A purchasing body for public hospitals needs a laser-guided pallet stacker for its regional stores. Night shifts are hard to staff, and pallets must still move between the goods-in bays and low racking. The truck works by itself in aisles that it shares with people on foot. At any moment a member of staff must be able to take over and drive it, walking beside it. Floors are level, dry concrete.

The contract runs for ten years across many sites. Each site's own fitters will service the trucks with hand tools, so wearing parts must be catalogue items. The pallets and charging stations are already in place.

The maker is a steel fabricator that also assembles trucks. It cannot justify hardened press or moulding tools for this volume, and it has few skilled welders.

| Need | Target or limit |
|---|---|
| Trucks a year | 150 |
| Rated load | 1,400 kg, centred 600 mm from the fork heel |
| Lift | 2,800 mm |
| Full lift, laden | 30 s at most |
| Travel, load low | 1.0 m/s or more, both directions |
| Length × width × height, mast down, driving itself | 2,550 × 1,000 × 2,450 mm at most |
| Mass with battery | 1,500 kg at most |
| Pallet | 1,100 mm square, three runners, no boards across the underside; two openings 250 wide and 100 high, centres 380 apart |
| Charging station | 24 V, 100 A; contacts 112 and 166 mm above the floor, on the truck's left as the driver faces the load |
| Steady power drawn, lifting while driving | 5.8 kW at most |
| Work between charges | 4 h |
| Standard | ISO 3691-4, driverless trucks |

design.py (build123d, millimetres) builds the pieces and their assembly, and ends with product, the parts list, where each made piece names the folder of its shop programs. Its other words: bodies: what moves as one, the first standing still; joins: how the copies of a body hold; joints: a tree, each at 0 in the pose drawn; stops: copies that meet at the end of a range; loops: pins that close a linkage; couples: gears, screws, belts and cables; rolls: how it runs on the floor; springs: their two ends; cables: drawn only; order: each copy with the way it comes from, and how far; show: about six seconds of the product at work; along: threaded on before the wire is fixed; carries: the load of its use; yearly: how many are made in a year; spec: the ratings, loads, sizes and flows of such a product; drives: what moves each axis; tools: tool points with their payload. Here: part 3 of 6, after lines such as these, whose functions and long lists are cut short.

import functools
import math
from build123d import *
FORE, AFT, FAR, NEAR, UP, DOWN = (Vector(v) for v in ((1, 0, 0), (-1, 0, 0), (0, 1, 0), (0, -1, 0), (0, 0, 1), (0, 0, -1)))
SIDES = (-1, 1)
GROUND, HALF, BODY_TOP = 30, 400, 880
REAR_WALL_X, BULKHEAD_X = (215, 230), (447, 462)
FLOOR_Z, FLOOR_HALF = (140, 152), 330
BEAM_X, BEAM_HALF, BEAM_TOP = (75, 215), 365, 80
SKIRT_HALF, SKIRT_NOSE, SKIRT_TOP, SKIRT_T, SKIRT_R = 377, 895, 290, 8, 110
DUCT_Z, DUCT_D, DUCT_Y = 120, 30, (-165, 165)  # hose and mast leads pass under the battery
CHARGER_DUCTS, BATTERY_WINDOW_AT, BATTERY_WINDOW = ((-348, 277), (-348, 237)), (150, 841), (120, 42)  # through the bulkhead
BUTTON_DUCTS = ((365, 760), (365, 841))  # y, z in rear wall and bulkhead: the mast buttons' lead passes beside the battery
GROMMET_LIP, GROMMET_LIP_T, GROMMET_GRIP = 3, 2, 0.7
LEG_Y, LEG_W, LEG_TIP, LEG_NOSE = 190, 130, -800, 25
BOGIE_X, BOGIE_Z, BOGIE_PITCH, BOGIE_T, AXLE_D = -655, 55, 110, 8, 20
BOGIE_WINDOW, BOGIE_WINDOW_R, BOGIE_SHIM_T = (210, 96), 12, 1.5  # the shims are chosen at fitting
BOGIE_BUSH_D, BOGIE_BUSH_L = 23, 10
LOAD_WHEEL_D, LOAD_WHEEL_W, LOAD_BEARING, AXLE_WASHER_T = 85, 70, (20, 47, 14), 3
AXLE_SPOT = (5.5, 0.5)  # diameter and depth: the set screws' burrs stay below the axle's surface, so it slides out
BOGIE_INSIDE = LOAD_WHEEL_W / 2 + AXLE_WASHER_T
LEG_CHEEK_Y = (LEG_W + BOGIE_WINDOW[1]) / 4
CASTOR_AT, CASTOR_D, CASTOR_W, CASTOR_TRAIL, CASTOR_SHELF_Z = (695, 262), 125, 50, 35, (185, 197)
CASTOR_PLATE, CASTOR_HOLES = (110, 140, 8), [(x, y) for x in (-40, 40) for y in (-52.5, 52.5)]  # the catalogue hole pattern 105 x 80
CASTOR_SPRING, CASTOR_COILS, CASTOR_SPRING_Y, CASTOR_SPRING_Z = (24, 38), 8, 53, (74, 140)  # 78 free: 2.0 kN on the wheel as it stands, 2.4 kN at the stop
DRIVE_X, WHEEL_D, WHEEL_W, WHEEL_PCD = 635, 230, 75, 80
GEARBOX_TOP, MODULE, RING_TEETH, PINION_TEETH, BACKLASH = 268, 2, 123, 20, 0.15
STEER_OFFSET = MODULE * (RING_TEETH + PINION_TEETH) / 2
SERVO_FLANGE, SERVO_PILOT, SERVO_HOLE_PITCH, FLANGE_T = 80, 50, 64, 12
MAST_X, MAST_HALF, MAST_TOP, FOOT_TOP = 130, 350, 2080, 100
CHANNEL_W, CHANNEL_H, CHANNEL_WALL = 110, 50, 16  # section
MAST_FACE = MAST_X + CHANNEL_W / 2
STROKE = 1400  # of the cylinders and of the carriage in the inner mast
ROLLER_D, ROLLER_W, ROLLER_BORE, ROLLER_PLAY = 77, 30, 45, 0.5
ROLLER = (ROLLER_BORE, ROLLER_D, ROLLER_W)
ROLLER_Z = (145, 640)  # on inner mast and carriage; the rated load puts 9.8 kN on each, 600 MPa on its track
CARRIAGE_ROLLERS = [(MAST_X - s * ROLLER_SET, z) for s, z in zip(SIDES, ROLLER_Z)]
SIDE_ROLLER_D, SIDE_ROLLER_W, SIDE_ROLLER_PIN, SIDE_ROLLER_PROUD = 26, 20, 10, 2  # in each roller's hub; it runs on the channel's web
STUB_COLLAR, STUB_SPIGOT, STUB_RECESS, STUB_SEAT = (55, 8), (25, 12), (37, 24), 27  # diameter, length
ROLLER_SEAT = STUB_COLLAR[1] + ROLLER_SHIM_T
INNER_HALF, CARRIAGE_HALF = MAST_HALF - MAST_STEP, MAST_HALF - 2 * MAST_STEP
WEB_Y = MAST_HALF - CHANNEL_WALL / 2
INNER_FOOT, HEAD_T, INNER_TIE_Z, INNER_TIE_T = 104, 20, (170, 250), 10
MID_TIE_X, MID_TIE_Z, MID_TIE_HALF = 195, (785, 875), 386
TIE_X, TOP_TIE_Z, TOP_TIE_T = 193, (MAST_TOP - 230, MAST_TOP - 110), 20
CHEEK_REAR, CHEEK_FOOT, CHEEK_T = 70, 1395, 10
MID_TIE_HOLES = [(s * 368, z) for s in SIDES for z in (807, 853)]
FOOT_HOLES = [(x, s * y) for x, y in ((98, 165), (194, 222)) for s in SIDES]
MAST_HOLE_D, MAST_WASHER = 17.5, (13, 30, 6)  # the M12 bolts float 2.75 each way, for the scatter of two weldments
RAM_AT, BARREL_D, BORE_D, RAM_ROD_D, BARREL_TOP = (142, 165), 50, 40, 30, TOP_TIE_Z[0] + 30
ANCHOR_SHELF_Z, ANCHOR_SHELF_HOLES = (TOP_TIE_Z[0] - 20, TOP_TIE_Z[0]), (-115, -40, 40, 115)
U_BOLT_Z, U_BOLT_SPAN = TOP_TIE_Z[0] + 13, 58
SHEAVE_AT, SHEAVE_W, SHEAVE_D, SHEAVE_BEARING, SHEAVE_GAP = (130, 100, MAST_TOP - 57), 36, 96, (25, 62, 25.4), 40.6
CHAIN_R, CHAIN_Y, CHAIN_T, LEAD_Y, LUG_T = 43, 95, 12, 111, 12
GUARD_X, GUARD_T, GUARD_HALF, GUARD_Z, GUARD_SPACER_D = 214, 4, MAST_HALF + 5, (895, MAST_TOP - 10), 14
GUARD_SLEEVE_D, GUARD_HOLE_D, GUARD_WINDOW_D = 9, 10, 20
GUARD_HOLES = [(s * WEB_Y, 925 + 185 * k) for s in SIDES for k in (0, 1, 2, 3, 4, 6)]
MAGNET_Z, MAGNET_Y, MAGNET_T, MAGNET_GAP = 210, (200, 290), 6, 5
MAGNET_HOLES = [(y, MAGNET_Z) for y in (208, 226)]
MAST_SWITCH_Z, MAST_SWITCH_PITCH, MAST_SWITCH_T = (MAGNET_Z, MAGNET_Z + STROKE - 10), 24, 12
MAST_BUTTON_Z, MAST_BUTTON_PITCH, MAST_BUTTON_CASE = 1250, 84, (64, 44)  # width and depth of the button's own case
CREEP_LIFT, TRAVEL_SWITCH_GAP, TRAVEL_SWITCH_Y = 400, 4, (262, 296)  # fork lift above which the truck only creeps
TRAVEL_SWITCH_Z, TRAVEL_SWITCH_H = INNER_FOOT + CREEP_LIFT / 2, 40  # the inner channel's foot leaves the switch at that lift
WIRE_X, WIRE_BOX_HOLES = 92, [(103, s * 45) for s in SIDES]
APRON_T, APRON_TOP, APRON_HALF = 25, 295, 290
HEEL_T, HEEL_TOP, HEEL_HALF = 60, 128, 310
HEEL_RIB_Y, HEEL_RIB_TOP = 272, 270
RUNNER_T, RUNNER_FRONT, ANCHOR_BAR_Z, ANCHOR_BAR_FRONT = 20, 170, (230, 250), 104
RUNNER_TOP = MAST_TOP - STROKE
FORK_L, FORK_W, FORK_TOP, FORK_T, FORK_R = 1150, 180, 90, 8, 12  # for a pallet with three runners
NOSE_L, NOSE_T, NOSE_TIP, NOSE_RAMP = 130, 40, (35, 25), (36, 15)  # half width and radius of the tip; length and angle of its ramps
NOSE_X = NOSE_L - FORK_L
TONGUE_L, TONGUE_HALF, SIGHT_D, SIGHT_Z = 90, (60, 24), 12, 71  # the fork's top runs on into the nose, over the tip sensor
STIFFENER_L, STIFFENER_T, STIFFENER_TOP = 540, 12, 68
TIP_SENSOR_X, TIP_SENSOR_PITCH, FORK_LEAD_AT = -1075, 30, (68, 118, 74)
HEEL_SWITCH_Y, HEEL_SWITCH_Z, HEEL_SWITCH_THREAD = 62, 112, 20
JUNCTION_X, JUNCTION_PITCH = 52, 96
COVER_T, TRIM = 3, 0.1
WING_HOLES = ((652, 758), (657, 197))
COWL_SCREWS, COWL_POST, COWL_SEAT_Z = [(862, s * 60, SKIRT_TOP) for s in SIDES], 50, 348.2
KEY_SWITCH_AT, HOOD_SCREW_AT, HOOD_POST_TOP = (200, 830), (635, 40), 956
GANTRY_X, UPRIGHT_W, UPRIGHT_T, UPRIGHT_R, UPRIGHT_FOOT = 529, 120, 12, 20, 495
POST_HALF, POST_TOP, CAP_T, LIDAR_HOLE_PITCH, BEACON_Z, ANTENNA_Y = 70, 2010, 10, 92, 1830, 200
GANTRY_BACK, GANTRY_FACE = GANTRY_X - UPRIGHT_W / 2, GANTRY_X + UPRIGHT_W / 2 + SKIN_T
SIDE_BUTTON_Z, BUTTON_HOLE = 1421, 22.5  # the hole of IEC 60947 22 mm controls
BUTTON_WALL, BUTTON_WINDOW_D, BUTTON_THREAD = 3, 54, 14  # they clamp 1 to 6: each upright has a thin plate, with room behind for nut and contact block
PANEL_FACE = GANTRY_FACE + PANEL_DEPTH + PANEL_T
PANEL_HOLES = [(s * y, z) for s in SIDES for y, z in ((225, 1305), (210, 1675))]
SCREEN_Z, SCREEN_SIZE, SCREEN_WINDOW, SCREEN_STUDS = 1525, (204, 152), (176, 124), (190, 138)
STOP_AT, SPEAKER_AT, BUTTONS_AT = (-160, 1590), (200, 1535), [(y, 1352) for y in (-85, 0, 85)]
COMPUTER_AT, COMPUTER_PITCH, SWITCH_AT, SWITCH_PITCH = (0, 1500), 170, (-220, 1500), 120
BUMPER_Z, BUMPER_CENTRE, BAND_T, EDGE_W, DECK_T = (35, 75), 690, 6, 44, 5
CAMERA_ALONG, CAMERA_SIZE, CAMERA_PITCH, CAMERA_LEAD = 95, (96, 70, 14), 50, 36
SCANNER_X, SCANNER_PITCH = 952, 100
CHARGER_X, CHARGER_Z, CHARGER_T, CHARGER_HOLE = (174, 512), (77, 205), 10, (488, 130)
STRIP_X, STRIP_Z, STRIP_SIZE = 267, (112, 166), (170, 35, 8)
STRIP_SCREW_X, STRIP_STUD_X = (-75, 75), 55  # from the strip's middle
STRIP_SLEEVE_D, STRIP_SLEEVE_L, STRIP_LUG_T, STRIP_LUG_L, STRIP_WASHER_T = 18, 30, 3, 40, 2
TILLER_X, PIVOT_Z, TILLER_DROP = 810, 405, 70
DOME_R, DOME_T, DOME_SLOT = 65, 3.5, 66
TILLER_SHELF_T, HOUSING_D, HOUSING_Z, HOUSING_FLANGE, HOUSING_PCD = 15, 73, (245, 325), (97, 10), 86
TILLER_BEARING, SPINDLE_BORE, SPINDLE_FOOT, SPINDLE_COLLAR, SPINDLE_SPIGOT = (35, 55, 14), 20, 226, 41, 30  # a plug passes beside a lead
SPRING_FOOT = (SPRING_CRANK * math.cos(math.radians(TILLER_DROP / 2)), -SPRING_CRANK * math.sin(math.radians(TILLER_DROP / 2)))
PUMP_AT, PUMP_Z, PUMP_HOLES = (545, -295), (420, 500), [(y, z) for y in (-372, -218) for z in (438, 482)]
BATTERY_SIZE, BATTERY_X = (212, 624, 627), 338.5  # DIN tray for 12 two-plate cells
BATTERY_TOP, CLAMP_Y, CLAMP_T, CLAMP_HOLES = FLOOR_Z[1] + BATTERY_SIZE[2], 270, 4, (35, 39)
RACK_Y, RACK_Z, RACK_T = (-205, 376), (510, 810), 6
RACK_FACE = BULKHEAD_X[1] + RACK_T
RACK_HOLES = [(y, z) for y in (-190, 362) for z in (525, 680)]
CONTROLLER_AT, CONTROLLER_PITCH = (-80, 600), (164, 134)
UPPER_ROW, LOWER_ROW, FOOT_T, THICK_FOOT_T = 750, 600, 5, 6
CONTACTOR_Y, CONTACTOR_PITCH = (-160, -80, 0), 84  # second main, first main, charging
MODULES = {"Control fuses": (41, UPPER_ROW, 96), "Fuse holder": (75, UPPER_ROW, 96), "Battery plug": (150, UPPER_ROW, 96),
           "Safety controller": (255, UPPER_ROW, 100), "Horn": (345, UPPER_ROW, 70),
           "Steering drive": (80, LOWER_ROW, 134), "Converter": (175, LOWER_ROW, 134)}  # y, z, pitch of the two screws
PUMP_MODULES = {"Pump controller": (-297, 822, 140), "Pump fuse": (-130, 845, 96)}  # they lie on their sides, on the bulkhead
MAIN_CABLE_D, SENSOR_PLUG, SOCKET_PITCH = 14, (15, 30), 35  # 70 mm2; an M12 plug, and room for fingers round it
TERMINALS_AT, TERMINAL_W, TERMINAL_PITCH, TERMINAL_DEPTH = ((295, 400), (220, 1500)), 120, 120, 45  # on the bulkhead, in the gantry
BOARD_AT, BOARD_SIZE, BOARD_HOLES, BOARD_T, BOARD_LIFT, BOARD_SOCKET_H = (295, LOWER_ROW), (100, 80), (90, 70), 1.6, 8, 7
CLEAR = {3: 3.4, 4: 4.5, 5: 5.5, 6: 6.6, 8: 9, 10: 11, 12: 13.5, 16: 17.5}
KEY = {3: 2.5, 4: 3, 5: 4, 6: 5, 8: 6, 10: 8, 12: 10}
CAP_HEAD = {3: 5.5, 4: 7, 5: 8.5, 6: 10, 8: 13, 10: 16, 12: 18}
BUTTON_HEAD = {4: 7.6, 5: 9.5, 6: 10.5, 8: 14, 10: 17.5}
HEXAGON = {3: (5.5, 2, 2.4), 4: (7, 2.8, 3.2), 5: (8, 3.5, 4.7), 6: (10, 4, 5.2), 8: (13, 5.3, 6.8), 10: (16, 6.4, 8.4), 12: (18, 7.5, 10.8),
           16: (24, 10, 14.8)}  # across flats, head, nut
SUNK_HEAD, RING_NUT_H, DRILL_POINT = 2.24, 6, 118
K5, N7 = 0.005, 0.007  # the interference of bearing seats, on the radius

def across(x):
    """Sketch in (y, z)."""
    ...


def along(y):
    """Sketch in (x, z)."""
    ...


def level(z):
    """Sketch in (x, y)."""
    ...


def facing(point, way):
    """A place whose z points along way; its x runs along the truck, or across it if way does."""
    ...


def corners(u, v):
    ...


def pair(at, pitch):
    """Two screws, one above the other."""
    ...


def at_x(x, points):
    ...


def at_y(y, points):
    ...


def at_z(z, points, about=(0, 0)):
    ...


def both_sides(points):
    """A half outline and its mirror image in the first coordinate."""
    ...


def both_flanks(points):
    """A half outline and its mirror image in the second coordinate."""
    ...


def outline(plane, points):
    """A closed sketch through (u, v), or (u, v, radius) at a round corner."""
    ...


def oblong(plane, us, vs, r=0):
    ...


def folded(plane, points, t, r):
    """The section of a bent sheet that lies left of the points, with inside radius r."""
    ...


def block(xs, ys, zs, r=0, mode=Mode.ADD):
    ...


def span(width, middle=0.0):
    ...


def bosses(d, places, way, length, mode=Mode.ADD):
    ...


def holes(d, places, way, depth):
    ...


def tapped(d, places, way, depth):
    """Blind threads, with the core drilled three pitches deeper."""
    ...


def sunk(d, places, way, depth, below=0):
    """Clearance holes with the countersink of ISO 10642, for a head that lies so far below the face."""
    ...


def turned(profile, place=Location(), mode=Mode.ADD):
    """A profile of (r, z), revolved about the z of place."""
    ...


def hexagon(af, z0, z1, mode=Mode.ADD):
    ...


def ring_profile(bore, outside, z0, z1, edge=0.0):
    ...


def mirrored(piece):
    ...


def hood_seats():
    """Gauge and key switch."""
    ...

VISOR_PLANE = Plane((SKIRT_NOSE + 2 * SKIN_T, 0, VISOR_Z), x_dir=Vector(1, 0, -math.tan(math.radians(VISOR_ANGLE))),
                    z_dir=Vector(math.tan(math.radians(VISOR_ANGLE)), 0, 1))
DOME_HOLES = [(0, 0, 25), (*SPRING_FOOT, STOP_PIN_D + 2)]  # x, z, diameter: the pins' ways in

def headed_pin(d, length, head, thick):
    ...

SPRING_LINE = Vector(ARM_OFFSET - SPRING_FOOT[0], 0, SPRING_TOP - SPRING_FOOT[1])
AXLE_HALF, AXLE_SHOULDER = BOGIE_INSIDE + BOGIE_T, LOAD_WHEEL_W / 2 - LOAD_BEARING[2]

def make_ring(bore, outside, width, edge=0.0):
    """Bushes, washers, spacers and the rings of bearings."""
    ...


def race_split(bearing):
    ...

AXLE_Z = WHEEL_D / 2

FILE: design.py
def make_barrel_sensor(length, body):
    """An M12 x 1 barrel under a hexagon, with its body above."""
    with BuildPart() as p:
        bosses(12, [(0, 0, 0)], DOWN, length)
        hexagon(17, 0, 5)
        bosses(12, [(0, 0, 5)], UP, body)
    return p.part


# Mast

def channel_sketch(z):
    """The back lies on y = 0, the flanges point to -y."""
    half = [(CHANNEL_W / 2 - CHANNEL_WALL, -CHANNEL_WALL), (CHANNEL_W / 2 - CHANNEL_WALL, -CHANNEL_H), (CHANNEL_W / 2, -CHANNEL_H), (CHANNEL_W / 2, 0)]
    return outline(level(z), both_sides(half))


def outer_channel(screws):
    with BuildPart() as p:
        extrude(channel_sketch(FOOT_TOP), MAST_TOP - FOOT_TOP, dir=UP)
        tapped(6, [(CHANNEL_W / 2, y - MAST_HALF, z) for y, z in GUARD_HOLES if y > 0], AFT, 14)
        tapped(4, [(CHANNEL_W / 2, y - MAST_HALF, z) for y, z in screws], AFT, 10)
        tapped(4, [(x - MAST_X, 0, z) for x, z in MAST_BUTTON_HOLES], NEAR, 8)
    return p.part


MAST_SWITCH_HOLES = [at for z in MAST_SWITCH_Z for at in pair((WEB_Y, z), MAST_SWITCH_PITCH)]
TRAVEL_SWITCH_HOLES = pair((WEB_Y, TRAVEL_SWITCH_Z), MAST_SWITCH_PITCH)
MAST_BUTTON_HOLES = pair((MAST_X, MAST_BUTTON_Z), MAST_BUTTON_PITCH)


def make_far_outer_channel():
    return outer_channel(MAST_SWITCH_HOLES)


def make_near_outer_channel():
    return mirrored(outer_channel(TRAVEL_SWITCH_HOLES))


def make_inner_channel():
    with BuildPart() as p:
        extrude(channel_sketch(INNER_FOOT), MAST_TOP - INNER_FOOT, dir=UP)
        holes(STUB_SPIGOT[0], [(0, 0, z) for z in ROLLER_Z], NEAR, CHANNEL_WALL)
    return p.part


RAM_PLACES = [(RAM_AT[0], s * RAM_AT[1]) for s in SIDES]
CHAIN_X = (SHEAVE_AT[0] - CHAIN_R, SHEAVE_AT[0] + CHAIN_R)
TOP_TIE_X, TIE_HALF = TIE_X + TOP_TIE_T / 2, MAST_HALF + CHEEK_T
U_BOLT_HOLES = [(y + s * U_BOLT_SPAN / 2, U_BOLT_Z) for _, y in RAM_PLACES for s in SIDES]


def make_mast_foot():
    t, ear = FOOT_TOP - BEAM_TOP, BEAM_X[0] - 8
    half = [(BEAM_X[0], CARRIAGE_HALF, 0), (ear, INNER_HALF, 0), (ear, BEAM_HALF, 5), (BEAM_X[1], BEAM_HALF, 5)]
    with BuildPart() as p:
        extrude(outline(level(BEAM_TOP), both_flanks(half)), t, dir=UP)
        holes(MAST_HOLE_D, at_z(BEAM_TOP, FOOT_HOLES), UP, t)
        holes(20.5, at_z(BEAM_TOP, RAM_PLACES), UP, t)
        holes(5, at_z(BEAM_TOP, WIRE_BOX_HOLES), UP, t)
    return p.part


def make_mid_tie():
    t = REAR_WALL_X[0] - MID_TIE_X
    with BuildPart() as p:
        extrude(oblong(across(MID_TIE_X), span(2 * MID_TIE_HALF), MID_TIE_Z), t, dir=FORE)
        holes(MAST_HOLE_D, at_x(MID_TIE_X, MID_TIE_HOLES), FORE, t)
    return p.part


def make_tie_block():
    with BuildPart() as p:
        block((MAST_FACE, MID_TIE_X), span(30), (MID_TIE_Z[0] + 10, MID_TIE_Z[1] - 10))
    return p.part


def make_top_tie():
    with BuildPart() as p:
        extrude(oblong(across(TIE_X), span(2 * TIE_HALF), TOP_TIE_Z), TOP_TIE_T, dir=FORE)
        holes(CLEAR[8], at_x(TIE_X, U_BOLT_HOLES), FORE, TOP_TIE_T)
        tapped(10, [(TOP_TIE_X, y, TOP_TIE_Z[0]) for y in ANCHOR_SHELF_HOLES], UP, 18)
    return p.part


def make_mast_cheek():
    with BuildPart() as p:
        extrude(outline(along(-CHEEK_T / 2), [(CHEEK_REAR, CHEEK_FOOT, 5), (TIE_X, CHEEK_FOOT, 5), (TIE_X, TOP_TIE_Z[1]), (CHEEK_REAR, TOP_TIE_Z[1], 5)]),
                CHEEK_T, dir=FAR)
    return p.part


def make_anchor_shelf():
    (z, top), rear, notch = ANCHOR_SHELF_Z, RAM_AT[0] - 20, BARREL_D + 0.6
    with BuildPart() as p:
        with BuildSketch(level(z)):
            add(oblong(Plane.XY, (rear, GUARD_X - 1), span(2 * (CARRIAGE_HALF - RUNNER_T - 8)), 4))
            with Locations(*[(x - 20, y) for x, y in RAM_PLACES]):
                SlotCenterToCenter(40, notch, mode=Mode.SUBTRACT)
        extrude(amount=top - z)
        holes(CLEAR[16], [(CHAIN_X[1], s * CHAIN_Y, z) for s in SIDES], UP, top - z)
        holes(CLEAR[10], [(TOP_TIE_X, y, z) for y in ANCHOR_SHELF_HOLES], UP, top - z)
        holes(GLAND_D, [(*SHELF_LEAD_AT, z)], UP, top - z)
    return p.part


SHELF_LEAD_AT, GLAND_D, GLAND_THREAD = (150, 117), 20, 10


def make_mast_head():
    with BuildPart() as p:
        block(span(CHANNEL_W, MAST_X), span(2 * INNER_HALF), (MAST_TOP, MAST_TOP + HEAD_T))
        holes(CLEAR[12], at_z(MAST_TOP, RAM_PLACES), UP, HEAD_T)
    return p.part


def make_inner_tie():
    """Between the channels' front flanges, flush with them."""
    with BuildPart() as p:
        extrude(oblong(across(MAST_FACE), span(2 * (INNER_HALF - CHANNEL_H)), INNER_TIE_Z), INNER_TIE_T, dir=AFT)
        holes(4, at_x(MAST_FACE, MAGNET_HOLES), AFT, INNER_TIE_T)
    return p.part


def make_sheave_lug():
    with BuildPart() as p:
        extrude(outline(along(-LUG_T / 2), both_sides([(28, -28, 24), (35, MAST_TOP - SHEAVE_AT[2])])), LUG_T, dir=FAR)
        holes(SHEAVE_BEARING[0], [(0, -LUG_T / 2, 0)], FAR, LUG_T)
    return p.part


STUB_END = ROLLER_SEAT + STUB_SEAT
STUB_PROFILE = [(0, -STUB_SPIGOT[1]), (STUB_SPIGOT[0] / 2 - 1, -STUB_SPIGOT[1]), (STUB_SPIGOT[0] / 2 - 0.05, 1 - STUB_SPIGOT[1]),
                (STUB_SPIGOT[0] / 2 - 0.05, 0), (STUB_COLLAR[0] / 2, 0), (STUB_COLLAR[0] / 2, STUB_COLLAR[1]), (ROLLER_BORE / 2 + 2 * K5, STUB_COLLAR[1]),
                (ROLLER_BORE / 2 + 2 * K5, STUB_END - 1), (ROLLER_BORE / 2 - 0.6, STUB_END), (STUB_RECESS[0] / 2, STUB_END),
                (STUB_RECESS[0] / 2, STUB_END - STUB_RECESS[1]), (0, STUB_END - STUB_RECESS[1])]
SIDE_ROLLER_Z = ROLLER_W + SIDE_ROLLER_PROUD - SIDE_ROLLER_D / 2
# Grooves for the chain and for the fork sensors' lead: middle, width, root radius
SHEAVE_GROOVES = [(CHAIN_Y - SHEAVE_AT[1], 20, CHAIN_R - CHAIN_T / 2 - 0.5), (LEAD_Y - SHEAVE_AT[1], 6, CHAIN_R - 3)]
SHEAVE_PROFILE = [(SHEAVE_BEARING[1] / 2 + 0.5, -SHEAVE_W / 2), (SHEAVE_D / 2 - 1, -SHEAVE_W / 2), (SHEAVE_D / 2, 1 - SHEAVE_W / 2),
                  *[p for z, w, r in SHEAVE_GROOVES for p in ((SHEAVE_D / 2, z - w / 2), (r, z - w / 2), (r, z + w / 2), (SHEAVE_D / 2, z + w / 2))],
                  (SHEAVE_D / 2, SHEAVE_W / 2 - 1), (SHEAVE_D / 2 - 1, SHEAVE_W / 2), (SHEAVE_BEARING[1] / 2 - 3, SHEAVE_W / 2),
                  (SHEAVE_BEARING[1] / 2 - 3, SHEAVE_BEARING[2] / 2),
                  (SHEAVE_BEARING[1] / 2 - N7, SHEAVE_BEARING[2] / 2), (SHEAVE_BEARING[1] / 2 - N7, 0.5 - SHEAVE_W / 2)]
SHEAVE_REACH = SHEAVE_GAP / 2 + LUG_T
SHEAVE_PIN_L = 2 * SHEAVE_REACH + 0.4  # its washer is clamped on the pin, not on the lug
SHEAVE_PIN_PROFILE = headed_pin(SHEAVE_BEARING[0] - 0.03, SHEAVE_PIN_L, 32, 5)
SHEAVE_SPACER = (25.25, 32, 7.3)
GUARD_STAND = GUARD_X - MAST_FACE

# The spacer's sleeve passes through the guard and takes the screw's force
GUARD_SPACER_PROFILE = [*ring_profile(CLEAR[6], GUARD_SPACER_D, 0, GUARD_STAND, 0.5)[:-1], (GUARD_SLEEVE_D / 2, GUARD_STAND),
                        (GUARD_SLEEVE_D / 2, GUARD_STAND + GUARD_T - 0.3),
                        (GUARD_SLEEVE_D / 2 - 0.3, GUARD_STAND + GUARD_T), (CLEAR[6] / 2, GUARD_STAND + GUARD_T)]


def make_roller_stub():
    with BuildPart() as p:
        turned(STUB_PROFILE)
    return p.part


def make_roller_hub():
    """The combined roller's inner ring; its closed end reaches into the stub and carries the side roller's pin."""
    race, holder, cap = race_split(ROLLER) / 2, STUB_RECESS[0] / 2 - 0.25, STUB_SEAT + 0.5
    foot = cap - STUB_RECESS[1]
    with BuildPart() as p:
        turned([(ROLLER_BORE / 2, 0), (race, 0), (race, ROLLER_W), (0, ROLLER_W), (0, foot), (holder, foot), (holder, cap), (ROLLER_BORE / 2, cap)])
        block(span(SIDE_ROLLER_W + 0.4), span(SIDE_ROLLER_D + 1), (SIDE_ROLLER_Z - SIDE_ROLLER_D / 2 - 0.5, ROLLER_W), mode=Mode.SUBTRACT)
        bosses(SIDE_ROLLER_PIN, [(-SIDE_ROLLER_W / 2 - 1, 0, SIDE_ROLLER_Z)], FORE, SIDE_ROLLER_W + 2)
    return p.part


def make_sheave():
    with BuildPart() as p:
        turned(SHEAVE_PROFILE)
    return p.part


def make_sheave_pin():
    with BuildPart() as p:
        turned(SHEAVE_PIN_PROFILE)
        tapped(8, [(0, 0, SHEAVE_PIN_PROFILE[-1][1])], UP, 18)
    return p.part


def make_sheave_spacer():
    return make_ring(*SHEAVE_SPACER, 0.5)


def make_guard_spacer():
    with BuildPart() as p:
        turned(GUARD_SPACER_PROFILE)
    return p.part


def guard_sketch():
    return oblong(across(GUARD_X), span(2 * GUARD_HALF), GUARD_Z, 15)


def make_mast_guard():
    with BuildPart() as p:
        extrude(guard_sketch(), GUARD_T, dir=FORE)
        holes(GUARD_HOLE_D, at_x(GUARD_X, GUARD_HOLES), FORE, GUARD_T)
        holes(GUARD_WINDOW_D, at_x(GUARD_X, U_BOLT_HOLES), FORE, GUARD_T)
    return p.part


def make_cylinder_barrel():
    r, bore, gland, collar = BARREL_D / 2, BORE_D / 2, RAM_ROD_D / 2 + 0.05, ANCHOR_SHELF_Z[0] - 0.2
    with BuildPart() as p:
        turned([(0, FOOT_TOP - 15), (9, FOOT_TOP - 15), (10, FOOT_TOP - 14), (10, FOOT_TOP), (r, FOOT_TOP), (r, collar - 12), (r + 4, collar - 12),
                (r + 4, collar), (r, collar), (r, BARREL_TOP, 2),
                (gland, BARREL_TOP), (gland, 182 + STROKE), (bore, 182 + STROKE), (bore, 140), (0, 140)])
        block(span(BARREL_D + 2), span(60), (FOOT_TOP, 138), 5)  # G3/8 ports and the hose-burst valve
    return p.part


def make_cylinder_rod():
    r, piston = RAM_ROD_D / 2, BORE_D / 2 - 0.05
    with BuildPart() as p:
        turned([(0, 140), (piston, 140), (piston, 182), (r, 182), (r, MAST_TOP - 1), (r - 1, MAST_TOP), (0, MAST_TOP)])
        holes(12, [(0, 0, MAST_TOP)], DOWN, 26)
    return p.part


U_BOLT_END = TIE_X + TOP_TIE_T + 11 - RAM_AT[0]


def make_u_bolt():
    r = U_BOLT_SPAN / 2
    with BuildPart() as p:
        with BuildLine() as path:
            Line((U_BOLT_END, r), (0, r))
            ThreePointArc((0, r), (-r, 0), (0, -r))
            Line((0, -r), (U_BOLT_END, -r))
        with BuildSketch(Plane((U_BOLT_END, r, 0), z_dir=FORE)):
            Circle(4)
        sweep(path=path.line)
    return p.part


ANCHOR_STUD, ANCHOR_H = (-45, 22), 66


def make_chain_anchor():
    """z = 0 is the top of the plate that it passes through."""
    with BuildPart() as p:
        bosses(16, [(0, 0, ANCHOR_STUD[0])], UP, ANCHOR_STUD[1] - ANCHOR_STUD[0])
        block(span(20), span(22), (ANCHOR_STUD[1], ANCHOR_H), 3)
        bosses(6, [(0, -13, ANCHOR_H - 10)], FAR, 26)
    return p.part


def make_mast_switch():
    """It answers only to its coded magnet, not to the mast's steel; the slots set its height."""
    with BuildPart() as p:
        block((MAGNET_Y[1] + MAGNET_GAP - WEB_Y, 7), span(MAST_SWITCH_PITCH + 18), (0, MAST_SWITCH_T), 2)
        with BuildSketch(), Locations(*pair((0, 0), MAST_SWITCH_PITCH)):
            SlotCenterToCenter(6, CLEAR[4], rotation=90)
        extrude(amount=MAST_SWITCH_T, mode=Mode.SUBTRACT)
    return p.part


def make_travel_switch():
    """Its head looks at the inner channel's front flange, and is on only while that is there."""
    inner, outer = (WEB_Y - y for y in TRAVEL_SWITCH_Y)
    with BuildPart() as p:
        block((WEB_Y - MAST_HALF, WEB_Y - MAST_HALF + CHANNEL_H), span(TRAVEL_SWITCH_H), (0, MAST_SWITCH_T), 2)
        block((outer - 10, inner), span(TRAVEL_SWITCH_H), (TRAVEL_SWITCH_GAP, TRAVEL_SWITCH_GAP + 16), 2)
        holes(CLEAR[4], at_z(0, pair((0, 0), MAST_SWITCH_PITCH)), UP, MAST_SWITCH_T)
    return p.part


def make_mast_magnet():
    with BuildPart() as p:
        extrude(oblong(across(MAST_FACE), MAGNET_Y, span(25, MAGNET_Z), 3), MAGNET_T, dir=FORE)
        sunk(4, at_x(MAST_FACE + MAGNET_T, MAGNET_HOLES), AFT, MAGNET_T)
    return p.part


def make_height_encoder():
    with BuildPart() as p:
        block((78, 128), span(104), (FOOT_TOP, FOOT_TOP + FOOT_T), 4)
        block((78, 128), span(70), (FOOT_TOP, FOOT_TOP + 76), 4)
        bosses(12, [(WIRE_X, 0, FOOT_TOP + 76)], UP, 10)
        holes(CLEAR[5], at_z(FOOT_TOP, WIRE_BOX_HOLES), UP, FOOT_T)
    return p.part


WIRE_END_L = 12


def make_wire_end():
    with BuildPart() as p:
        hexagon(HEXAGON[5][0], 0, WIRE_END_L)
        bosses(5, [(0, 0, 0)], DOWN, 8)
    return p.part


# Carriage and forks: a weldment

RUNNER_INSIDE = CARRIAGE_HALF - RUNNER_T
HEEL_SWITCHES = [(s * HEEL_SWITCH_Y, HEEL_SWITCH_Z) for s in SIDES]
TONGUE = [(NOSE_X, TONGUE_HALF[0]), (NOSE_X - TONGUE_L, TONGUE_HALF[1], 8)]
JUNCTION_HOLES = [(JUNCTION_X, s * JUNCTION_PITCH / 2) for s in SIDES]


def make_heel_bar():
    """Bridges the legs and takes each fork's 4.1 kN m to the runners. A nick beside each leg lets the tip sensor's lead through."""
    (inner, outer), under = span(LEG_W + 6, LEG_Y), FORK_TOP - FORK_T
    half = [(inner, GROUND), (inner, STIFFENER_TOP), (inner - 10, STIFFENER_TOP, 3), (inner - 10, under, 8), (outer, under, 6), (outer, GROUND),
            (HEEL_HALF, GROUND, 8), (HEEL_HALF, HEEL_TOP, 4)]
    with BuildPart() as p:
        extrude(outline(across(0), both_sides(half)), HEEL_T, dir=FORE)
        holes(12, at_x(0, HEEL_SWITCHES), FORE, HEEL_T)
        r, depth = CLEAR[12] / 2, HEEL_T - HEEL_SWITCH_THREAD
        for seat in places(at_x(0, HEEL_SWITCHES), FORE):
            turned([(0, 0), (r, 0), (r, depth), (0, depth + r / math.tan(math.radians(DRILL_POINT / 2)))], seat, Mode.SUBTRACT)
    return p.part


def make_heel_rib():
    with BuildPart() as p:
        extrude(outline(along(-RUNNER_T / 2), [(APRON_T, HEEL_TOP), (HEEL_T, HEEL_TOP), (HEEL_T, HEEL_TOP + 50), (APRON_T + 10, HEEL_RIB_TOP),
                                               (APRON_T, HEEL_RIB_TOP)]), RUNNER_T, dir=FAR)
    return p.part


def make_carriage_plate():
    with BuildPart() as p:
        extrude(outline(across(0), both_sides([(APRON_HALF, HEEL_TOP), (APRON_HALF, APRON_TOP, 12)])), APRON_T, dir=FORE)
    return p.part


def make_carriage_runner():
    with BuildPart() as p:
        extrude(outline(along(-RUNNER_T / 2), [(APRON_T, HEEL_TOP), (HEEL_T, HEEL_TOP), (HEEL_T, FOOT_TOP), (RUNNER_FRONT, FOOT_TOP, 8),
                                               (RUNNER_FRONT, RUNNER_TOP, 8), (APRON_T + 8, RUNNER_TOP, 8), (APRON_T, APRON_TOP)]), RUNNER_T, dir=FAR)
        holes(STUB_SPIGOT[0], at_y(-RUNNER_T / 2, CARRIAGE_ROLLERS), FAR, RUNNER_T)
    return p.part


def make_carriage_tie():
    with BuildPart() as p:
        extrude(oblong(across(45), span(2 * RUNNER_INSIDE), (RUNNER_TOP - 110, RUNNER_TOP - 10)), RUNNER_T, dir=FORE)
    return p.part


def make_anchor_bar():
    z, t = ANCHOR_BAR_Z[0], ANCHOR_BAR_Z[1] - ANCHOR_BAR_Z[0]
    with BuildPart() as p:
        block((APRON_T, ANCHOR_BAR_FRONT), span(2 * RUNNER_INSIDE), ANCHOR_BAR_Z)
        holes(CLEAR[16], [(CHAIN_X[0], s * CHAIN_Y, z) for s in SIDES], UP, t)
        holes(20, [(FORK_LEAD_AT[0] - 3, s * (FORK_LEAD_AT[1] + 3), z) for s in SIDES], UP, t)
        holes(5, at_z(z, [*JUNCTION_HOLES, (WIRE_X, 0)]), UP, t)
    return p.part


def make_fork():
    half = FORK_W / 2
    with BuildPart() as p:
        extrude(folded(across(0), [(half, GROUND), (half, FORK_TOP), (-half, FORK_TOP), (-half, GROUND)], FORK_T, FORK_R), FORK_L, dir=AFT)
        extrude(outline(level(0), both_flanks([(1, half + 1), (NOSE_X, half + 1), *TONGUE])), FORK_TOP + 1, dir=UP, mode=Mode.INTERSECT)
        extrude(outline(along(-half), [(LEG_TIP - 20, GROUND), (NOSE_X, FORK_TOP - NOSE_T), (NOSE_X, GROUND)]), FORK_W, dir=FAR, mode=Mode.SUBTRACT)
        block(span(BOGIE_WINDOW[0], BOGIE_X), span(BOGIE_WINDOW[1]), (FORK_TOP - FORK_T, FORK_TOP), BOGIE_WINDOW_R, Mode.SUBTRACT)
        sunk(4, [(TIP_SENSOR_X + s * TIP_SENSOR_PITCH / 2, 0, FORK_TOP) for s in SIDES], DOWN, FORK_T)
    return p.part


def nose_blank():
    with BuildPart() as p:
        extrude(outline(level(FORK_TOP), both_flanks([*TONGUE[::-1], (NOSE_X, FORK_W / 2), (-FORK_L, *NOSE_TIP)])), NOSE_T, dir=DOWN)
    return p.part


def make_fork_nose():
    """A solid shoe round the tip sensor. It tapers from the fork's full width, and is ramped above and below."""
    (length, angle), under = NOSE_RAMP, FORK_TOP - NOSE_T
    rise = length * math.tan(math.radians(angle))
    with BuildPart() as p:
        add(nose_blank())
        for z, inward in ((under, rise), (FORK_TOP, -rise)):
            extrude(outline(along(-FORK_W / 2), [(-FORK_L, z), (length - FORK_L, z), (-FORK_L, z + inward)]), FORK_W, dir=FAR, mode=Mode.SUBTRACT)
        holes(SIGHT_D, [(-FORK_L, 0, SIGHT_Z)], FORE, NOSE_L - TONGUE_L)
    return p.part


def make_fork_stiffener():
    with BuildPart() as p:
        extrude(outline(along(-STIFFENER_T / 2), [(0, GROUND), (0, STIFFENER_TOP), (120 - STIFFENER_L, STIFFENER_TOP), (-STIFFENER_L, GROUND + 16),
                                                  (-STIFFENER_L, GROUND)]), STIFFENER_T, dir=FAR)
    return p.part


def make_tip_sensor():
    under = FORK_TOP - FORK_T
    with BuildPart() as p:
        block(span(48), span(32), (under - 22, under), 3)
        bosses(SIGHT_D, [(-24, 0, SIGHT_Z)], AFT, 8)
        holes(4, [(s * TIP_SENSOR_PITCH / 2, 0, under) for s in SIDES], DOWN, 11)
    return p.part


def make_heel_switch():
    with BuildPart() as p:
        add(make_barrel_sensor(HEEL_T, 4))
        bosses(7, [(0, 0, -HEEL_T)], DOWN, 8)
    return p.part


def make_junction_box():
    z = ANCHOR_BAR_Z[1]
    with BuildPart() as p:
        block(span(44, JUNCTION_X), span(JUNCTION_PITCH + 14), (z, z + FOOT_T), 4)
        block(span(44, JUNCTION_X), span(76), (z, z + 36), 4)
        holes(CLEAR[5], at_z(z, JUNCTION_HOLES), UP, FOOT_T)
    return p.part


# Hydraulic power unit, battery and electrics

PUMP_TOP = PUMP_Z[1] + 235
PUMP_STUDS = [(PUMP_AT[0] + 20, PUMP_AT[1] + s * 25, PUMP_TOP + 12) for s in SIDES]
PUMP_PORT, VALVE_AT, HOLDING_VALVE_AT, LOAD_SENSOR_AT = (Vector(PUMP_AT[0] + 65, PUMP_AT[1] + y, sum(PUMP_Z) / 2 + z)
                                                         for y, z in ((35, 0), (-43, 0), (-2, 0), (48, 27)))
VALVE_L, LOAD_SENSOR_L = 60, 40


def make_pump_block():
    x = BULKHEAD_X[1]
    with BuildPart() as p:
        block((x, PUMP_PORT.X), span(130, PUMP_AT[1]), PUMP_Z, 4)
        block((x, x + FLANGE_T), span(176, PUMP_AT[1]), PUMP_Z)
        bosses(22, [PUMP_PORT], FORE, 18)  # G3/8
        holes(CLEAR[10], at_x(x, PUMP_HOLES), FORE, FLANGE_T)
    return p.part


def make_pump_motor():
    with BuildPart() as p:
        turned([(0, PUMP_Z[1]), (56, PUMP_Z[1]), (56, PUMP_Z[1] + 15), (62, PUMP_Z[1] + 15), (62, PUMP_TOP - 30), (58, PUMP_TOP - 30), (58, PUMP_TOP, 8),
                (0, PUMP_TOP)], Pos(*PUMP_AT, 0))
        bosses(12, PUMP_STUDS, DOWN, 12)
    return p.part


def make_oil_tank():
    """Holds 5.4 l; the cylinders take 3.5 l at full lift."""
    with BuildPart() as p:
        block((BULKHEAD_X[1] + 40, PUMP_AT[0] + 175), span(136, PUMP_AT[1]), (215, PUMP_Z[0]), 20)
        bosses(32, [(PUMP_AT[0] + 150, PUMP_AT[1], PUMP_Z[0])], UP, 14)
        block((BULKHEAD_X[1] + 43, PUMP_AT[0] + 172), span(130, PUMP_AT[1]), (218, PUMP_Z[0] - 3), 17, Mode.SUBTRACT)
    return p.part


def make_valve():
    """A cartridge valve's stem, coil and nut."""
    with BuildPart() as p:
        turned([(0, 0), (11, 0), (11, 8), (19, 8), (19, VALVE_L - 8), (8, VALVE_L - 8), (8, VALVE_L), (0, VALVE_L)])
    return p.part


def make_load_sensor():
    with BuildPart() as p:
        hexagon(19, 0, 8)
        bosses(18, [(0, 0, 0)], UP, LOAD_SENSOR_L)
    return p.part


BATTERY_POLES = [(BATTERY_X - 40, y, BATTERY_TOP + 12) for y in (125, 175)]
BATTERY_LUGS = [(BULKHEAD_X[0] - CLAMP_HOLES[0], s * CLAMP_Y, BATTERY_TOP) for s in SIDES]


def make_battery():
    deep, wide, _ = BATTERY_SIZE
    with BuildPart() as p:
        block(span(deep, BATTERY_X), span(wide), (FLOOR_Z[1], BATTERY_TOP), 8)
        for y in (-wide / 2, wide / 2 - 6):
            extrude(outline(along(y), [(BATTERY_X - 45, BATTERY_TOP), (BATTERY_X + 45, BATTERY_TOP), (BATTERY_X + 25, BATTERY_TOP + 55, 15),
                                       (BATTERY_X - 25, BATTERY_TOP + 55, 15)]), 6, dir=FAR)
        holes(25, [(BATTERY_X, -wide / 2, BATTERY_TOP + 28)], FAR, wide)
        block(span(130, BATTERY_X), (-180, 40), (BATTERY_TOP, BATTERY_TOP + 30), 6)
        bosses(24, BATTERY_POLES, DOWN, 12)
        holes(8, BATTERY_LUGS, DOWN, 16)
    return p.part


def make_battery_clamp():
    with BuildPart() as p:
        extrude(folded(along(-20), [(-CLAMP_HOLES[0] - 16, 0), (0, 0), (0, CLAMP_HOLES[1] + 16)], CLAMP_T, CLAMP_T), 40, dir=FAR)
        holes(CLEAR[8], [(-CLAMP_HOLES[0], 0, 0)], UP, CLAMP_T)
        holes(CLEAR[8], [(0, 0, CLAMP_HOLES[1])], AFT, CLAMP_T)
    return p.part


def around(at, pitches):
    return [(at[0] + u, at[1] + v) for u, v in corners(*pitches)]


MODULE_HOLES = [*around(CONTROLLER_AT, CONTROLLER_PITCH), *[h for y in CONTACTOR_Y for h in pair((y, UPPER_ROW), CONTACTOR_PITCH)],
                *[h for y, z, pitch in MODULES.values() for h in pair((y, z), pitch)]]


def make_controller_plate():
    x = BULKHEAD_X[1]
    with BuildPart() as p:
        extrude(oblong(across(x), RACK_Y, RACK_Z, 8), RACK_T, dir=FORE)
        holes(CLEAR[8], at_x(x, RACK_HOLES), FORE, RACK_T)
        holes(5, at_x(x, MODULE_HOLES), FORE, RACK_T)
        holes(3, at_x(x, around(BOARD_AT, BOARD_HOLES)), FORE, RACK_T)
    return p.part


def plugs(place, width, height, depth, size):
    """A keyed plug in its socket for each lead that ends on a case standing at place; size is its least diameter and its length."""
    for run in CABLES:
        r, line = run["d"] / 2, [Plane(place).to_local_coords(point) for _, point, _ in run["through"]]
        for end, onward in (line[:2], line[:-3:-1]):
            if abs(max(abs(end.X) - width / 2, abs(end.Y) - height / 2, end.Z - depth, -end.Z)) < 0.01:
                seat, body, length = facing(end, onward - end), max(r + 1.6, size[0] / 2), min((onward - end).length + 2, size[1])
                turned([(r + 0.3, -1), (body, -1), (body, 0.7 * length), (r + 1, length), (r + 0.3, length)], seat)
                with Locations(seat * Pos(body - 0.1, 0, 0)):
                    Box(1.4, 1.5, min(length, 12))


def make_module(width, pitch, depth, screw=5, studs=(), fins=0, place=None, plug=(0, 12)):
    """A case on a foot with two screw holes; z points out of the plate. Its studs stand 8 proud."""
    foot = FOOT_T if screw == 5 else THICK_FOOT_T
    with BuildPart() as p:
        block(span(width), span(pitch + 14), (0, foot), 4)
        block(span(width), span(pitch - 16), (0, depth), 4)
        if fins:
            with Locations((0, 0, depth)), GridLocations(width / (fins + 1), 0, fins, 1):
                Box(4, pitch - 60, 16, mode=Mode.SUBTRACT)
        if studs:
            bosses(13, at_z(depth, studs), UP, 8)
        if place:
            plugs(place, width, pitch - 16, depth, plug)
        holes(CLEAR[screw], at_z(0, pair((0, 0), pitch)), UP, foot)
    return p.part


CONTROLLER_DEPTH, CONTACTOR_DEPTH, TWO_STUDS = 50, 60, [(0, -18), (0, 18)]
CONTROLLER_STUDS = {"B+": (-28, 45), "B-": (40, 45), "U": (-56, -40), "V": (-28, -40), "W": (0, -40)}
MODULE_SHAPES = {"Control fuses": (22, 30, [], 0), "Fuse holder": (40, 30, TWO_STUDS, 0), "Battery plug": (70, 34, [], 0),
                 "Safety controller": (100, 60, [], 0), "Horn": (50, 35, [], 3),
                 "Steering drive": (86, 42, [], 5), "Converter": (70, 40, [], 5),
                 "Pump controller": (90, CONTROLLER_DEPTH, [(24, -42), (-22, -42), (-22, -7), (-22, 28)], 0), "Pump fuse": (40, 30, TWO_STUDS, 0)}  # width, depth, studs, fins


def make_rack_module(name):
    width, depth, studs, fins = MODULE_SHAPES[name]
    return make_module(width, MODULES[name][2], depth, 5, studs, fins, on_rack([MODULES[name][:2]])[0])


def make_pump_module(name):
    width, depth, studs, fins = MODULE_SHAPES[name]
    return make_module(width, PUMP_MODULES[name][2], depth, 5, studs, fins, PUMP_PLACES[name])


def make_terminal_box(place):
    return make_module(TERMINAL_W, TERMINAL_PITCH, TERMINAL_DEPTH, 4, place=place, plug=SENSOR_PLUG)


def make_traction_controller():
    wide, high = CONTROLLER_PITCH
    with BuildPart() as p:
        block(span(wide + 16), span(high + 16), (0, FOOT_T), 6)
        block(span(wide - 16), span(high), (0, CONTROLLER_DEPTH), 12)
        bosses(16, at_z(CONTROLLER_DEPTH, CONTROLLER_STUDS.values()), UP, 8)
        block((30, 68), (-50, 10), (CONTROLLER_DEPTH, CONTROLLER_DEPTH + 14), 3)
        holes(CLEAR[5], at_z(0, corners(wide, high)), UP, FOOT_T)
    return p.part


def make_output_board():
    with BuildPart() as p:
        block(span(BOARD_SIZE[0]), span(BOARD_SIZE[1]), (0, BOARD_T))
        holes(3.2, at_z(0, corners(*BOARD_HOLES)), UP, BOARD_T)
    return p.part


def make_standoff(d, length, tail):
    with BuildPart() as p:
        hexagon(HEXAGON[d][0], 0, length)
        bosses(d, [(0, 0, 0)], DOWN, tail)
        holes(d, [(0, 0, length)], DOWN, min(length - 2, 2.5 * d))
    return p.part


# Controls and sensors: z points out of the face that carries them

def make_control(profile, reach=30):
    """A head of that profile on a barrel of M22 x 1.5."""
    with BuildPart() as p:
        turned([(0, -reach), (9, -reach), (9, -BUTTON_THREAD), (11, -BUTTON_THREAD), (11, 0), *profile])
    return p.part


STOP_HEAD = [(15, 0), (15, 8), (11, 8), (11, 17), (20, 17), (20, 28, 7), (0, 30)]
BUTTON_TOP = [(15, 0), (15, 7, 1), (12, 7), (12, 9, 1), (0, 9)]
STOP_REACH = 45
SPEAKER_HEAD = [(70, 0), (68, 9, 5), (44, 11), (40, 6), (14, 6), (10, 10), (0, 10)]
GAUGE_HEAD = [(28, 0), (28, 10, 3), (23, 10), (23, 8), (0, 8)]
KEY_HEAD = [(15, 0), (15, 9, 2), (7, 9), (7, 24, 3), (0, 24)]


def make_mast_button():
    """The mushroom of a stop button that comes in its own case."""
    with BuildPart() as p:
        turned([(0, 0), *STOP_HEAD])
    return p.part


def make_stop_guard():
    """A low cup that keeps passing things off the mushroom and leaves it free to the palm."""
    with BuildPart() as p:
        turned([(BUTTON_HOLE / 2, 0), (31, 0), (31, 18, 2), (25, 18, 2), (25, COLLAR_T), (BUTTON_HOLE / 2, COLLAR_T)])
    return p.part


def make_grommet(hole, bore, wall):
    """A flange before the wall, a shank that is tight in it and a barb behind it."""
    r, lip, t = hole / 2, GROMMET_LIP, GROMMET_LIP_T
    with BuildPart() as p:
        turned([(bore / 2, -wall - t), (r - 0.5, -wall - t), (r + lip / 2, -wall), (r + GROMMET_GRIP, -wall), (r + GROMMET_GRIP, 0), (r + lip, 0),
                (r + lip, t, 1), (bore / 2, t)])
    return p.part


def make_window_liner():
    wall, t = BULKHEAD_X[1] - BULKHEAD_X[0], GROMMET_LIP_T
    with BuildPart() as p:
        for grow, zs, mode in ((GROMMET_GRIP, (-wall, 0), Mode.ADD), (GROMMET_LIP, (0, t), Mode.ADD), (GROMMET_LIP / 2, (-wall - t, -wall), Mode.ADD),
                               (-3, (-wall - t, t), Mode.SUBTRACT)):
            block(*[span(v + 2 * grow) for v in BATTERY_WINDOW], zs, DUCT_D / 2 + grow, mode)
    return p.part


def make_dome_plug():
    r, barb = DOME_HOLES[0][2] / 2, -DOME_T - 1.5
    with BuildPart() as p:
        turned([(0, barb - GROMMET_LIP_T), (r - 0.5, barb - GROMMET_LIP_T), (r + GROMMET_LIP / 2, barb), (r + GROMMET_GRIP, barb),
                (r + GROMMET_GRIP, 0, 1), (0, 0)])
    return p.part


def make_cable_gland():
    r = GLAND_D / 2
    with BuildPart() as p:
        turned([(2.6, -GLAND_THREAD), (r, -GLAND_THREAD), (r, 16), (r - 2, 20), (2.6, 20)])
        hexagon(24, 0, 8)
        holes(5.2, [(0, 0, 0)], UP, 8)
    return p.part


def make_ring_nut():
    with BuildPart() as p:
        hexagon(28, 0, RING_NUT_H)
        holes(22, [(0, 0, 0)], UP, RING_NUT_H)
    return p.part


SCREEN_BEZEL, SCREEN_GLASS, SCREEN_DEPTH, SCREEN_STUD_L = 7, (164, 112), 32, 12


def make_screen():
    with BuildPart() as p:
        block(span(SCREEN_SIZE[0]), span(SCREEN_SIZE[1]), (0, SCREEN_BEZEL), 6)
        block(span(SCREEN_WINDOW[0] - 2), span(SCREEN_WINDOW[1] - 2), (-SCREEN_DEPTH, 0), 5)
        block(span(SCREEN_GLASS[0]), span(SCREEN_GLASS[1]), (SCREEN_BEZEL - 2, SCREEN_BEZEL), mode=Mode.SUBTRACT)
        bosses(4, at_z(0, corners(*SCREEN_STUDS)), DOWN, SCREEN_STUD_L)
    return p.part


def make_screen_glass():
    with BuildPart() as p:
        block(span(SCREEN_GLASS[0]), span(SCREEN_GLASS[1]), (SCREEN_BEZEL - 2, SCREEN_BEZEL))
    return p.part


LIDAR_FOOT, LIDAR_BASE = 8, 95


def make_lidar():
    with BuildPart() as p:
        block(span(LIDAR_HOLE_PITCH + 18), span(LIDAR_HOLE_PITCH + 18), (0, LIDAR_FOOT), 9)
        turned([(0, 0), (54, 0), (54, LIDAR_BASE, 6), (0, LIDAR_BASE)])
        holes(CLEAR[6], at_z(0, corners(LIDAR_HOLE_PITCH, LIDAR_HOLE_PITCH)), UP, LIDAR_FOOT)
    return p.part


def make_lidar_window():
    with BuildPart() as p:
        turned([(0, LIDAR_BASE), (38, LIDAR_BASE), (45, LIDAR_BASE + 60), (48, LIDAR_BASE + 60), (48, LIDAR_BASE + 75, 6), (0, LIDAR_BASE + 75)])
    return p.part


OUTLET_L = 6  # the lead's own gland, on beacon and camera


def make_beacon():
    with BuildPart() as p:
        block(span(86), span(56), (0, THICK_FOOT_T), 12)
        turned([(0, -OUTLET_L), (6, -OUTLET_L), (6, 0), (27, 0), (26, 55, 20), (0, 55)])
        holes(CLEAR[4], [(s * 36, 0, 0) for s in SIDES], UP, THICK_FOOT_T)
    return p.part


def make_antenna():
    with BuildPart() as p:
        add(make_barrel_sensor(UPRIGHT_T, 15))
        turned([(0, 20), (6, 20), (4, 150, 3), (0, 150)])
    return p.part


SCANNER_BASE = 32  # the window looks out under the visor's tip


def make_scanner():
    with BuildPart() as p:
        block(span(80), span(SCANNER_PITCH + 14), (0, FOOT_T), 6)
        block(span(80), span(84), (0, SCANNER_BASE), 12)
        holes(CLEAR[5], at_z(0, pair((0, 0), SCANNER_PITCH)), UP, FOOT_T)
    return p.part


def make_scanner_window():
    with BuildPart() as p:
        turned([(0, 0), (28, 0), (35, 24), (35, 30, 3), (0, 30)], Pos(0, 0, SCANNER_BASE))
    return p.part


def make_camera():
    length, width, height = CAMERA_SIZE
    with BuildPart() as p:
        block(span(length), span(width), (0, height), 5)
        bosses(12, [(-CAMERA_LEAD, 0, 0)], DOWN, OUTLET_L)
        holes(12, [(x, 0, height) for x in (-25, 0, 25)], DOWN, 1)
        holes(4, at_z(0, pair((0, 0), CAMERA_PITCH)), UP, 9)
    return p.part


# Standard fasteners

@functools.cache
def make_screw(size):
    standard, name = size.split()
    d, length = (float(v) for v in name.lstrip("M").split("x"))
    r, lead = d / 2, min(0.12 * d, 0.6)
    if standard == "ISO4762":
        top, head = d, [(r, 0), (CAP_HEAD[d] / 2, 0), (CAP_HEAD[d] / 2, 0.9 * d), (CAP_HEAD[d] / 2 - 0.1 * d, d)]
    elif standard == "ISO7380":
        top, head = 0.55 * d, [(r, 0), (BUTTON_HEAD[d] / 2, 0), (BUTTON_HEAD[d] / 2, 0.08 * d), (0.45 * BUTTON_HEAD[d], 0.22 * d),
                               (0.2 * BUTTON_HEAD[d], 0.55 * d)]
    elif standard == "ISO10642":
        top, head = 0, [(r, r - SUNK_HEAD * r), (SUNK_HEAD * r, 0)]
    elif standard == "TAPPING":
        top, head = 0.7 * d, [(r, 0), (0.95 * d, 0), (0.95 * d, 0.45 * d), (0.6 * d, 0.7 * d)]
    else:
        top, head = 0, [(r, 0)]
    with BuildPart() as p:
        turned([(0, -length), (r - lead, -length), (r, lead - length), *head, (0, top)])
        if standard == "ISO4017":
            hexagon(HEXAGON[d][0], 0, HEXAGON[d][1])
        else:
            hexagon(KEY[d] if standard == "ISO4762" else r * 1.2 if standard != "ISO4026" else r, top - 0.42 * d, top, Mode.SUBTRACT)
    return p.part


def make_nut(d):
    with BuildPart() as p:
        hexagon(HEXAGON[d][0], 0, HEXAGON[d][2])
        holes(d, [(0, 0, 0)], UP, HEXAGON[d][2])
    return p.part


def make_nylon_nut():
    with BuildPart() as p:
        add(make_nut(8))
        turned([(4, HEXAGON[8][2]), (6.1, HEXAGON[8][2]), (5.2, 9.2), (4, 9.2)])
    return p.part


def make_dowel(d, length):
    with BuildPart() as p:
        turned(ring_profile(0, d, 0, length, d / 10))
    return p.part


# Where the copies stand

def places(points, way):
    return [facing(p, way) for p in points]


def either_side(points, y):
    """Places on the two faces at -y and +y, pointing outward."""
    return [facing((x, s * y, z), FAR * s) for s in SIDES for x, z in points]


def turned_round(x, y, z=0):
    """A piece drawn for the far side, and the same piece turned round for the near side."""
    return [Pos(x, -y, z) * Rot(0, 0, 180), Pos(x, y, z)]


def flipped(x, y, z):
    return [Pos(x, -y, z) * Rot(180, 0, 0), Pos(x, y, z)]


def each_side(y, x=0, z=0):
    return [Pos(x, s * y, z) for s in SIDES]


def spread(piece, where):
    return [place * piece for place in where]


def raised(where, by):
    return [place * Pos(0, 0, by) for place in where]


def behind(where, by):
    """The same places, seen from the back of a wall of that thickness."""
    return [place * Pos(0, 0, -by) * Rot(180, 0, 0) for place in where]


def on_rack(points):
    return places(at_x(RACK_FACE, points), FORE)


DATUM, DRIVE, SERVO, TILLER, PIVOT = Location(), Pos(DRIVE_X, 0, 0), Pos(DRIVE_X, STEER_OFFSET, 0), Pos(TILLER_X, 0, 0), Pos(TILLER_X, 0, PIVOT_Z)
WHEEL, PINION = facing((DRIVE_X, 0, AXLE_Z), FAR), SERVO * Rot(0, 0, 180 / PINION_TEETH)
SPRING = facing((TILLER_X + SPRING_FOOT[0], 0, PIVOT_Z + SPRING_FOOT[1]), SPRING_LINE)
CASTORS = each_side(CASTOR_AT[1], CASTOR_AT[0])
LOAD_WHEELS = [facing((BOGIE_X + a * BOGIE_PITCH / 2, s * LEG_Y, LOAD_WHEEL_D / 2), FAR) for s in SIDES for a in SIDES]

WHEEL_BEARINGS = [w * turn * Pos(0, 0, AXLE_SHOULDER) for w in LOAD_WHEELS for turn in (Rot(180, 0, 0), DATUM)]
BOGIE_PLATES = [Pos(BOGIE_X, s * LEG_Y + a * (BOGIE_INSIDE + BOGIE_T / 2), BOGIE_Z) for s in SIDES for a in SIDES]
BOGIE_BUSHES = [leg * place for leg in each_side(LEG_Y, BOGIE_X) for place in either_side([(0, BOGIE_Z)], AXLE_HALF - BOGIE_BUSH_L)]
STUBS = either_side([(MAST_X, z) for z in ROLLER_Z], INNER_HALF) + either_side(CARRIAGE_ROLLERS, CARRIAGE_HALF)
SIDE_ROLLERS = [stub * facing((0, 0, ROLLER_SEAT + SIDE_ROLLER_Z), FORE) for stub in STUBS]
FOOT_SEATS, TIE_SEATS = places(at_z(FOOT_TOP, FOOT_HOLES), UP), places(at_x(MID_TIE_X, MID_TIE_HOLES), AFT)
CASTOR_SPRINGS = [castor * place for castor in CASTORS for place in each_side(CASTOR_SPRING_Y, 0, CASTOR_SPRING_Z[0])]
SHEAVES = either_side([SHEAVE_AT[::2]], SHEAVE_AT[1])
ANCHORS = each_side(CHAIN_Y, CHAIN_X[0], ANCHOR_BAR_Z[1]) + each_side(CHAIN_Y, CHAIN_X[1], ANCHOR_SHELF_Z[1])
TILLER_BEARINGS = raised([TILLER], HOUSING_Z[0]) + raised([TILLER], HOUSING_Z[1] - TILLER_BEARING[2])
STRIPS = places([(STRIP_X, -HALF - CHARGER_T, z) for z in STRIP_Z], NEAR)
PANEL_CONTROLS = places(at_x(PANEL_FACE, [STOP_AT, SPEAKER_AT, *BUTTONS_AT]), FORE)
SIDE_BUTTONS = either_side([(GANTRY_X, SIDE_BUTTON_Z)], HALF + UPRIGHT_T)
MAST_BUTTONS = either_side([(MAST_X, MAST_BUTTON_Z)], MAST_HALF)
SCREEN = facing((PANEL_FACE, 0, SCREEN_Z), FORE)
CAMERA = VISOR_PLANE.location * Pos(CAMERA_ALONG, 0, 0)
LIDAR, SCANNER = Pos(GANTRY_X, 0, POST_TOP + CAP_T), Pos(SCANNER_X, 0, BUMPER_Z[1])
HOOD_POSTS = each_side(HOOD_SCREW_AT[1], HOOD_SCREW_AT[0], BODY_TOP)
HOOD_SEAT_Z, HOOD_PAD_T, HOOD_WASHER_T = 963.7, 6, 3
GASKET_T, GASKET_SET, COLLAR_T, END_WASHER_T, WASHER_T = 2, 0.4, 2, 3, 1.6
COWL_POSTS = places(COWL_SCREWS, UP)
COVER_SEATS = raised(HOOD_POSTS, HOOD_SEAT_Z - BODY_TOP) + raised(COWL_POSTS, COWL_SEAT_Z - SKIRT_TOP)
STANDOFFS = on_rack(around(BOARD_AT, BOARD_HOLES))
COMPUTER, SWITCH = places(at_x(GANTRY_BACK, [COMPUTER_AT, SWITCH_AT]), FORE)
TERMINALS = [facing((x, *at), FORE) for x, at in zip((BULKHEAD_X[1], GANTRY_BACK), TERMINALS_AT)]
PUMP_PLACES = {name: facing((BULKHEAD_X[1], y, z), FORE) * Rot(0, 0, 90) for name, (y, z, _) in PUMP_MODULES.items()}
HOOD_SEATS = [facing(point, normal) for point, normal in hood_seats()]
HOOD_CONTROLS, HOOD_NUTS = raised(HOOD_SEATS, GASKET_T - GASKET_SET), behind(HOOD_SEATS, COVER_T + GASKET_T - GASKET_SET)
GUARD_SEATS, WING_SEATS = places(at_x(GUARD_X + GUARD_T, GUARD_HOLES), FORE), either_side(WING_HOLES, HALF)
DUCTS = places([(REAR_WALL_X[0], y, DUCT_Z) for y in DUCT_Y], AFT) + places(at_x(BULKHEAD_X[1], [*[(y, DUCT_Z) for y in DUCT_Y], *CHARGER_DUCTS]), FORE)
DUCTS += [facing((REAR_WALL_X[0], *BUTTON_DUCTS[0]), AFT), facing((BULKHEAD_X[1], *BUTTON_DUCTS[1]), FORE)]
STRIP_STUDS = behind([s * Pos(STRIP_STUD_X, 0, 0) for s in STRIPS], 0)
STRIP_LUGS = [place * Rot(0, 0, angle) for place, angle in zip(raised(STRIP_STUDS, STRIP_SLEEVE_L), (0, -90))]
PANEL_POSTS = places(at_x(GANTRY_FACE, PANEL_HOLES), FORE)

SCREWS = {
    "Bogie set screw": ("ISO4026 M8x12", places([(BOGIE_X, s * LEG_Y + a * LEG_CHEEK_Y, BOGIE_Z + AXLE_D / 2 - 0.02 + 12) for s in SIDES for a in SIDES], UP)),
    "Axle set screw": ("ISO4026 M5x10", places([(BOGIE_X + a * BOGIE_PITCH / 2, s * LEG_Y + b * (BOGIE_INSIDE + BOGIE_T / 2),
                                                 (LOAD_WHEEL_D - AXLE_D) / 2 + AXLE_SPOT[1] - 10) for s in SIDES for a in SIDES for b in SIDES], DOWN)),
    "Castor bolt": ("ISO4762 M10x20", behind([c * Pos(x, y, CASTOR_SHELF_Z[0]) for c in CASTORS for x, y in CASTOR_HOLES], CASTOR_PLATE[2])),
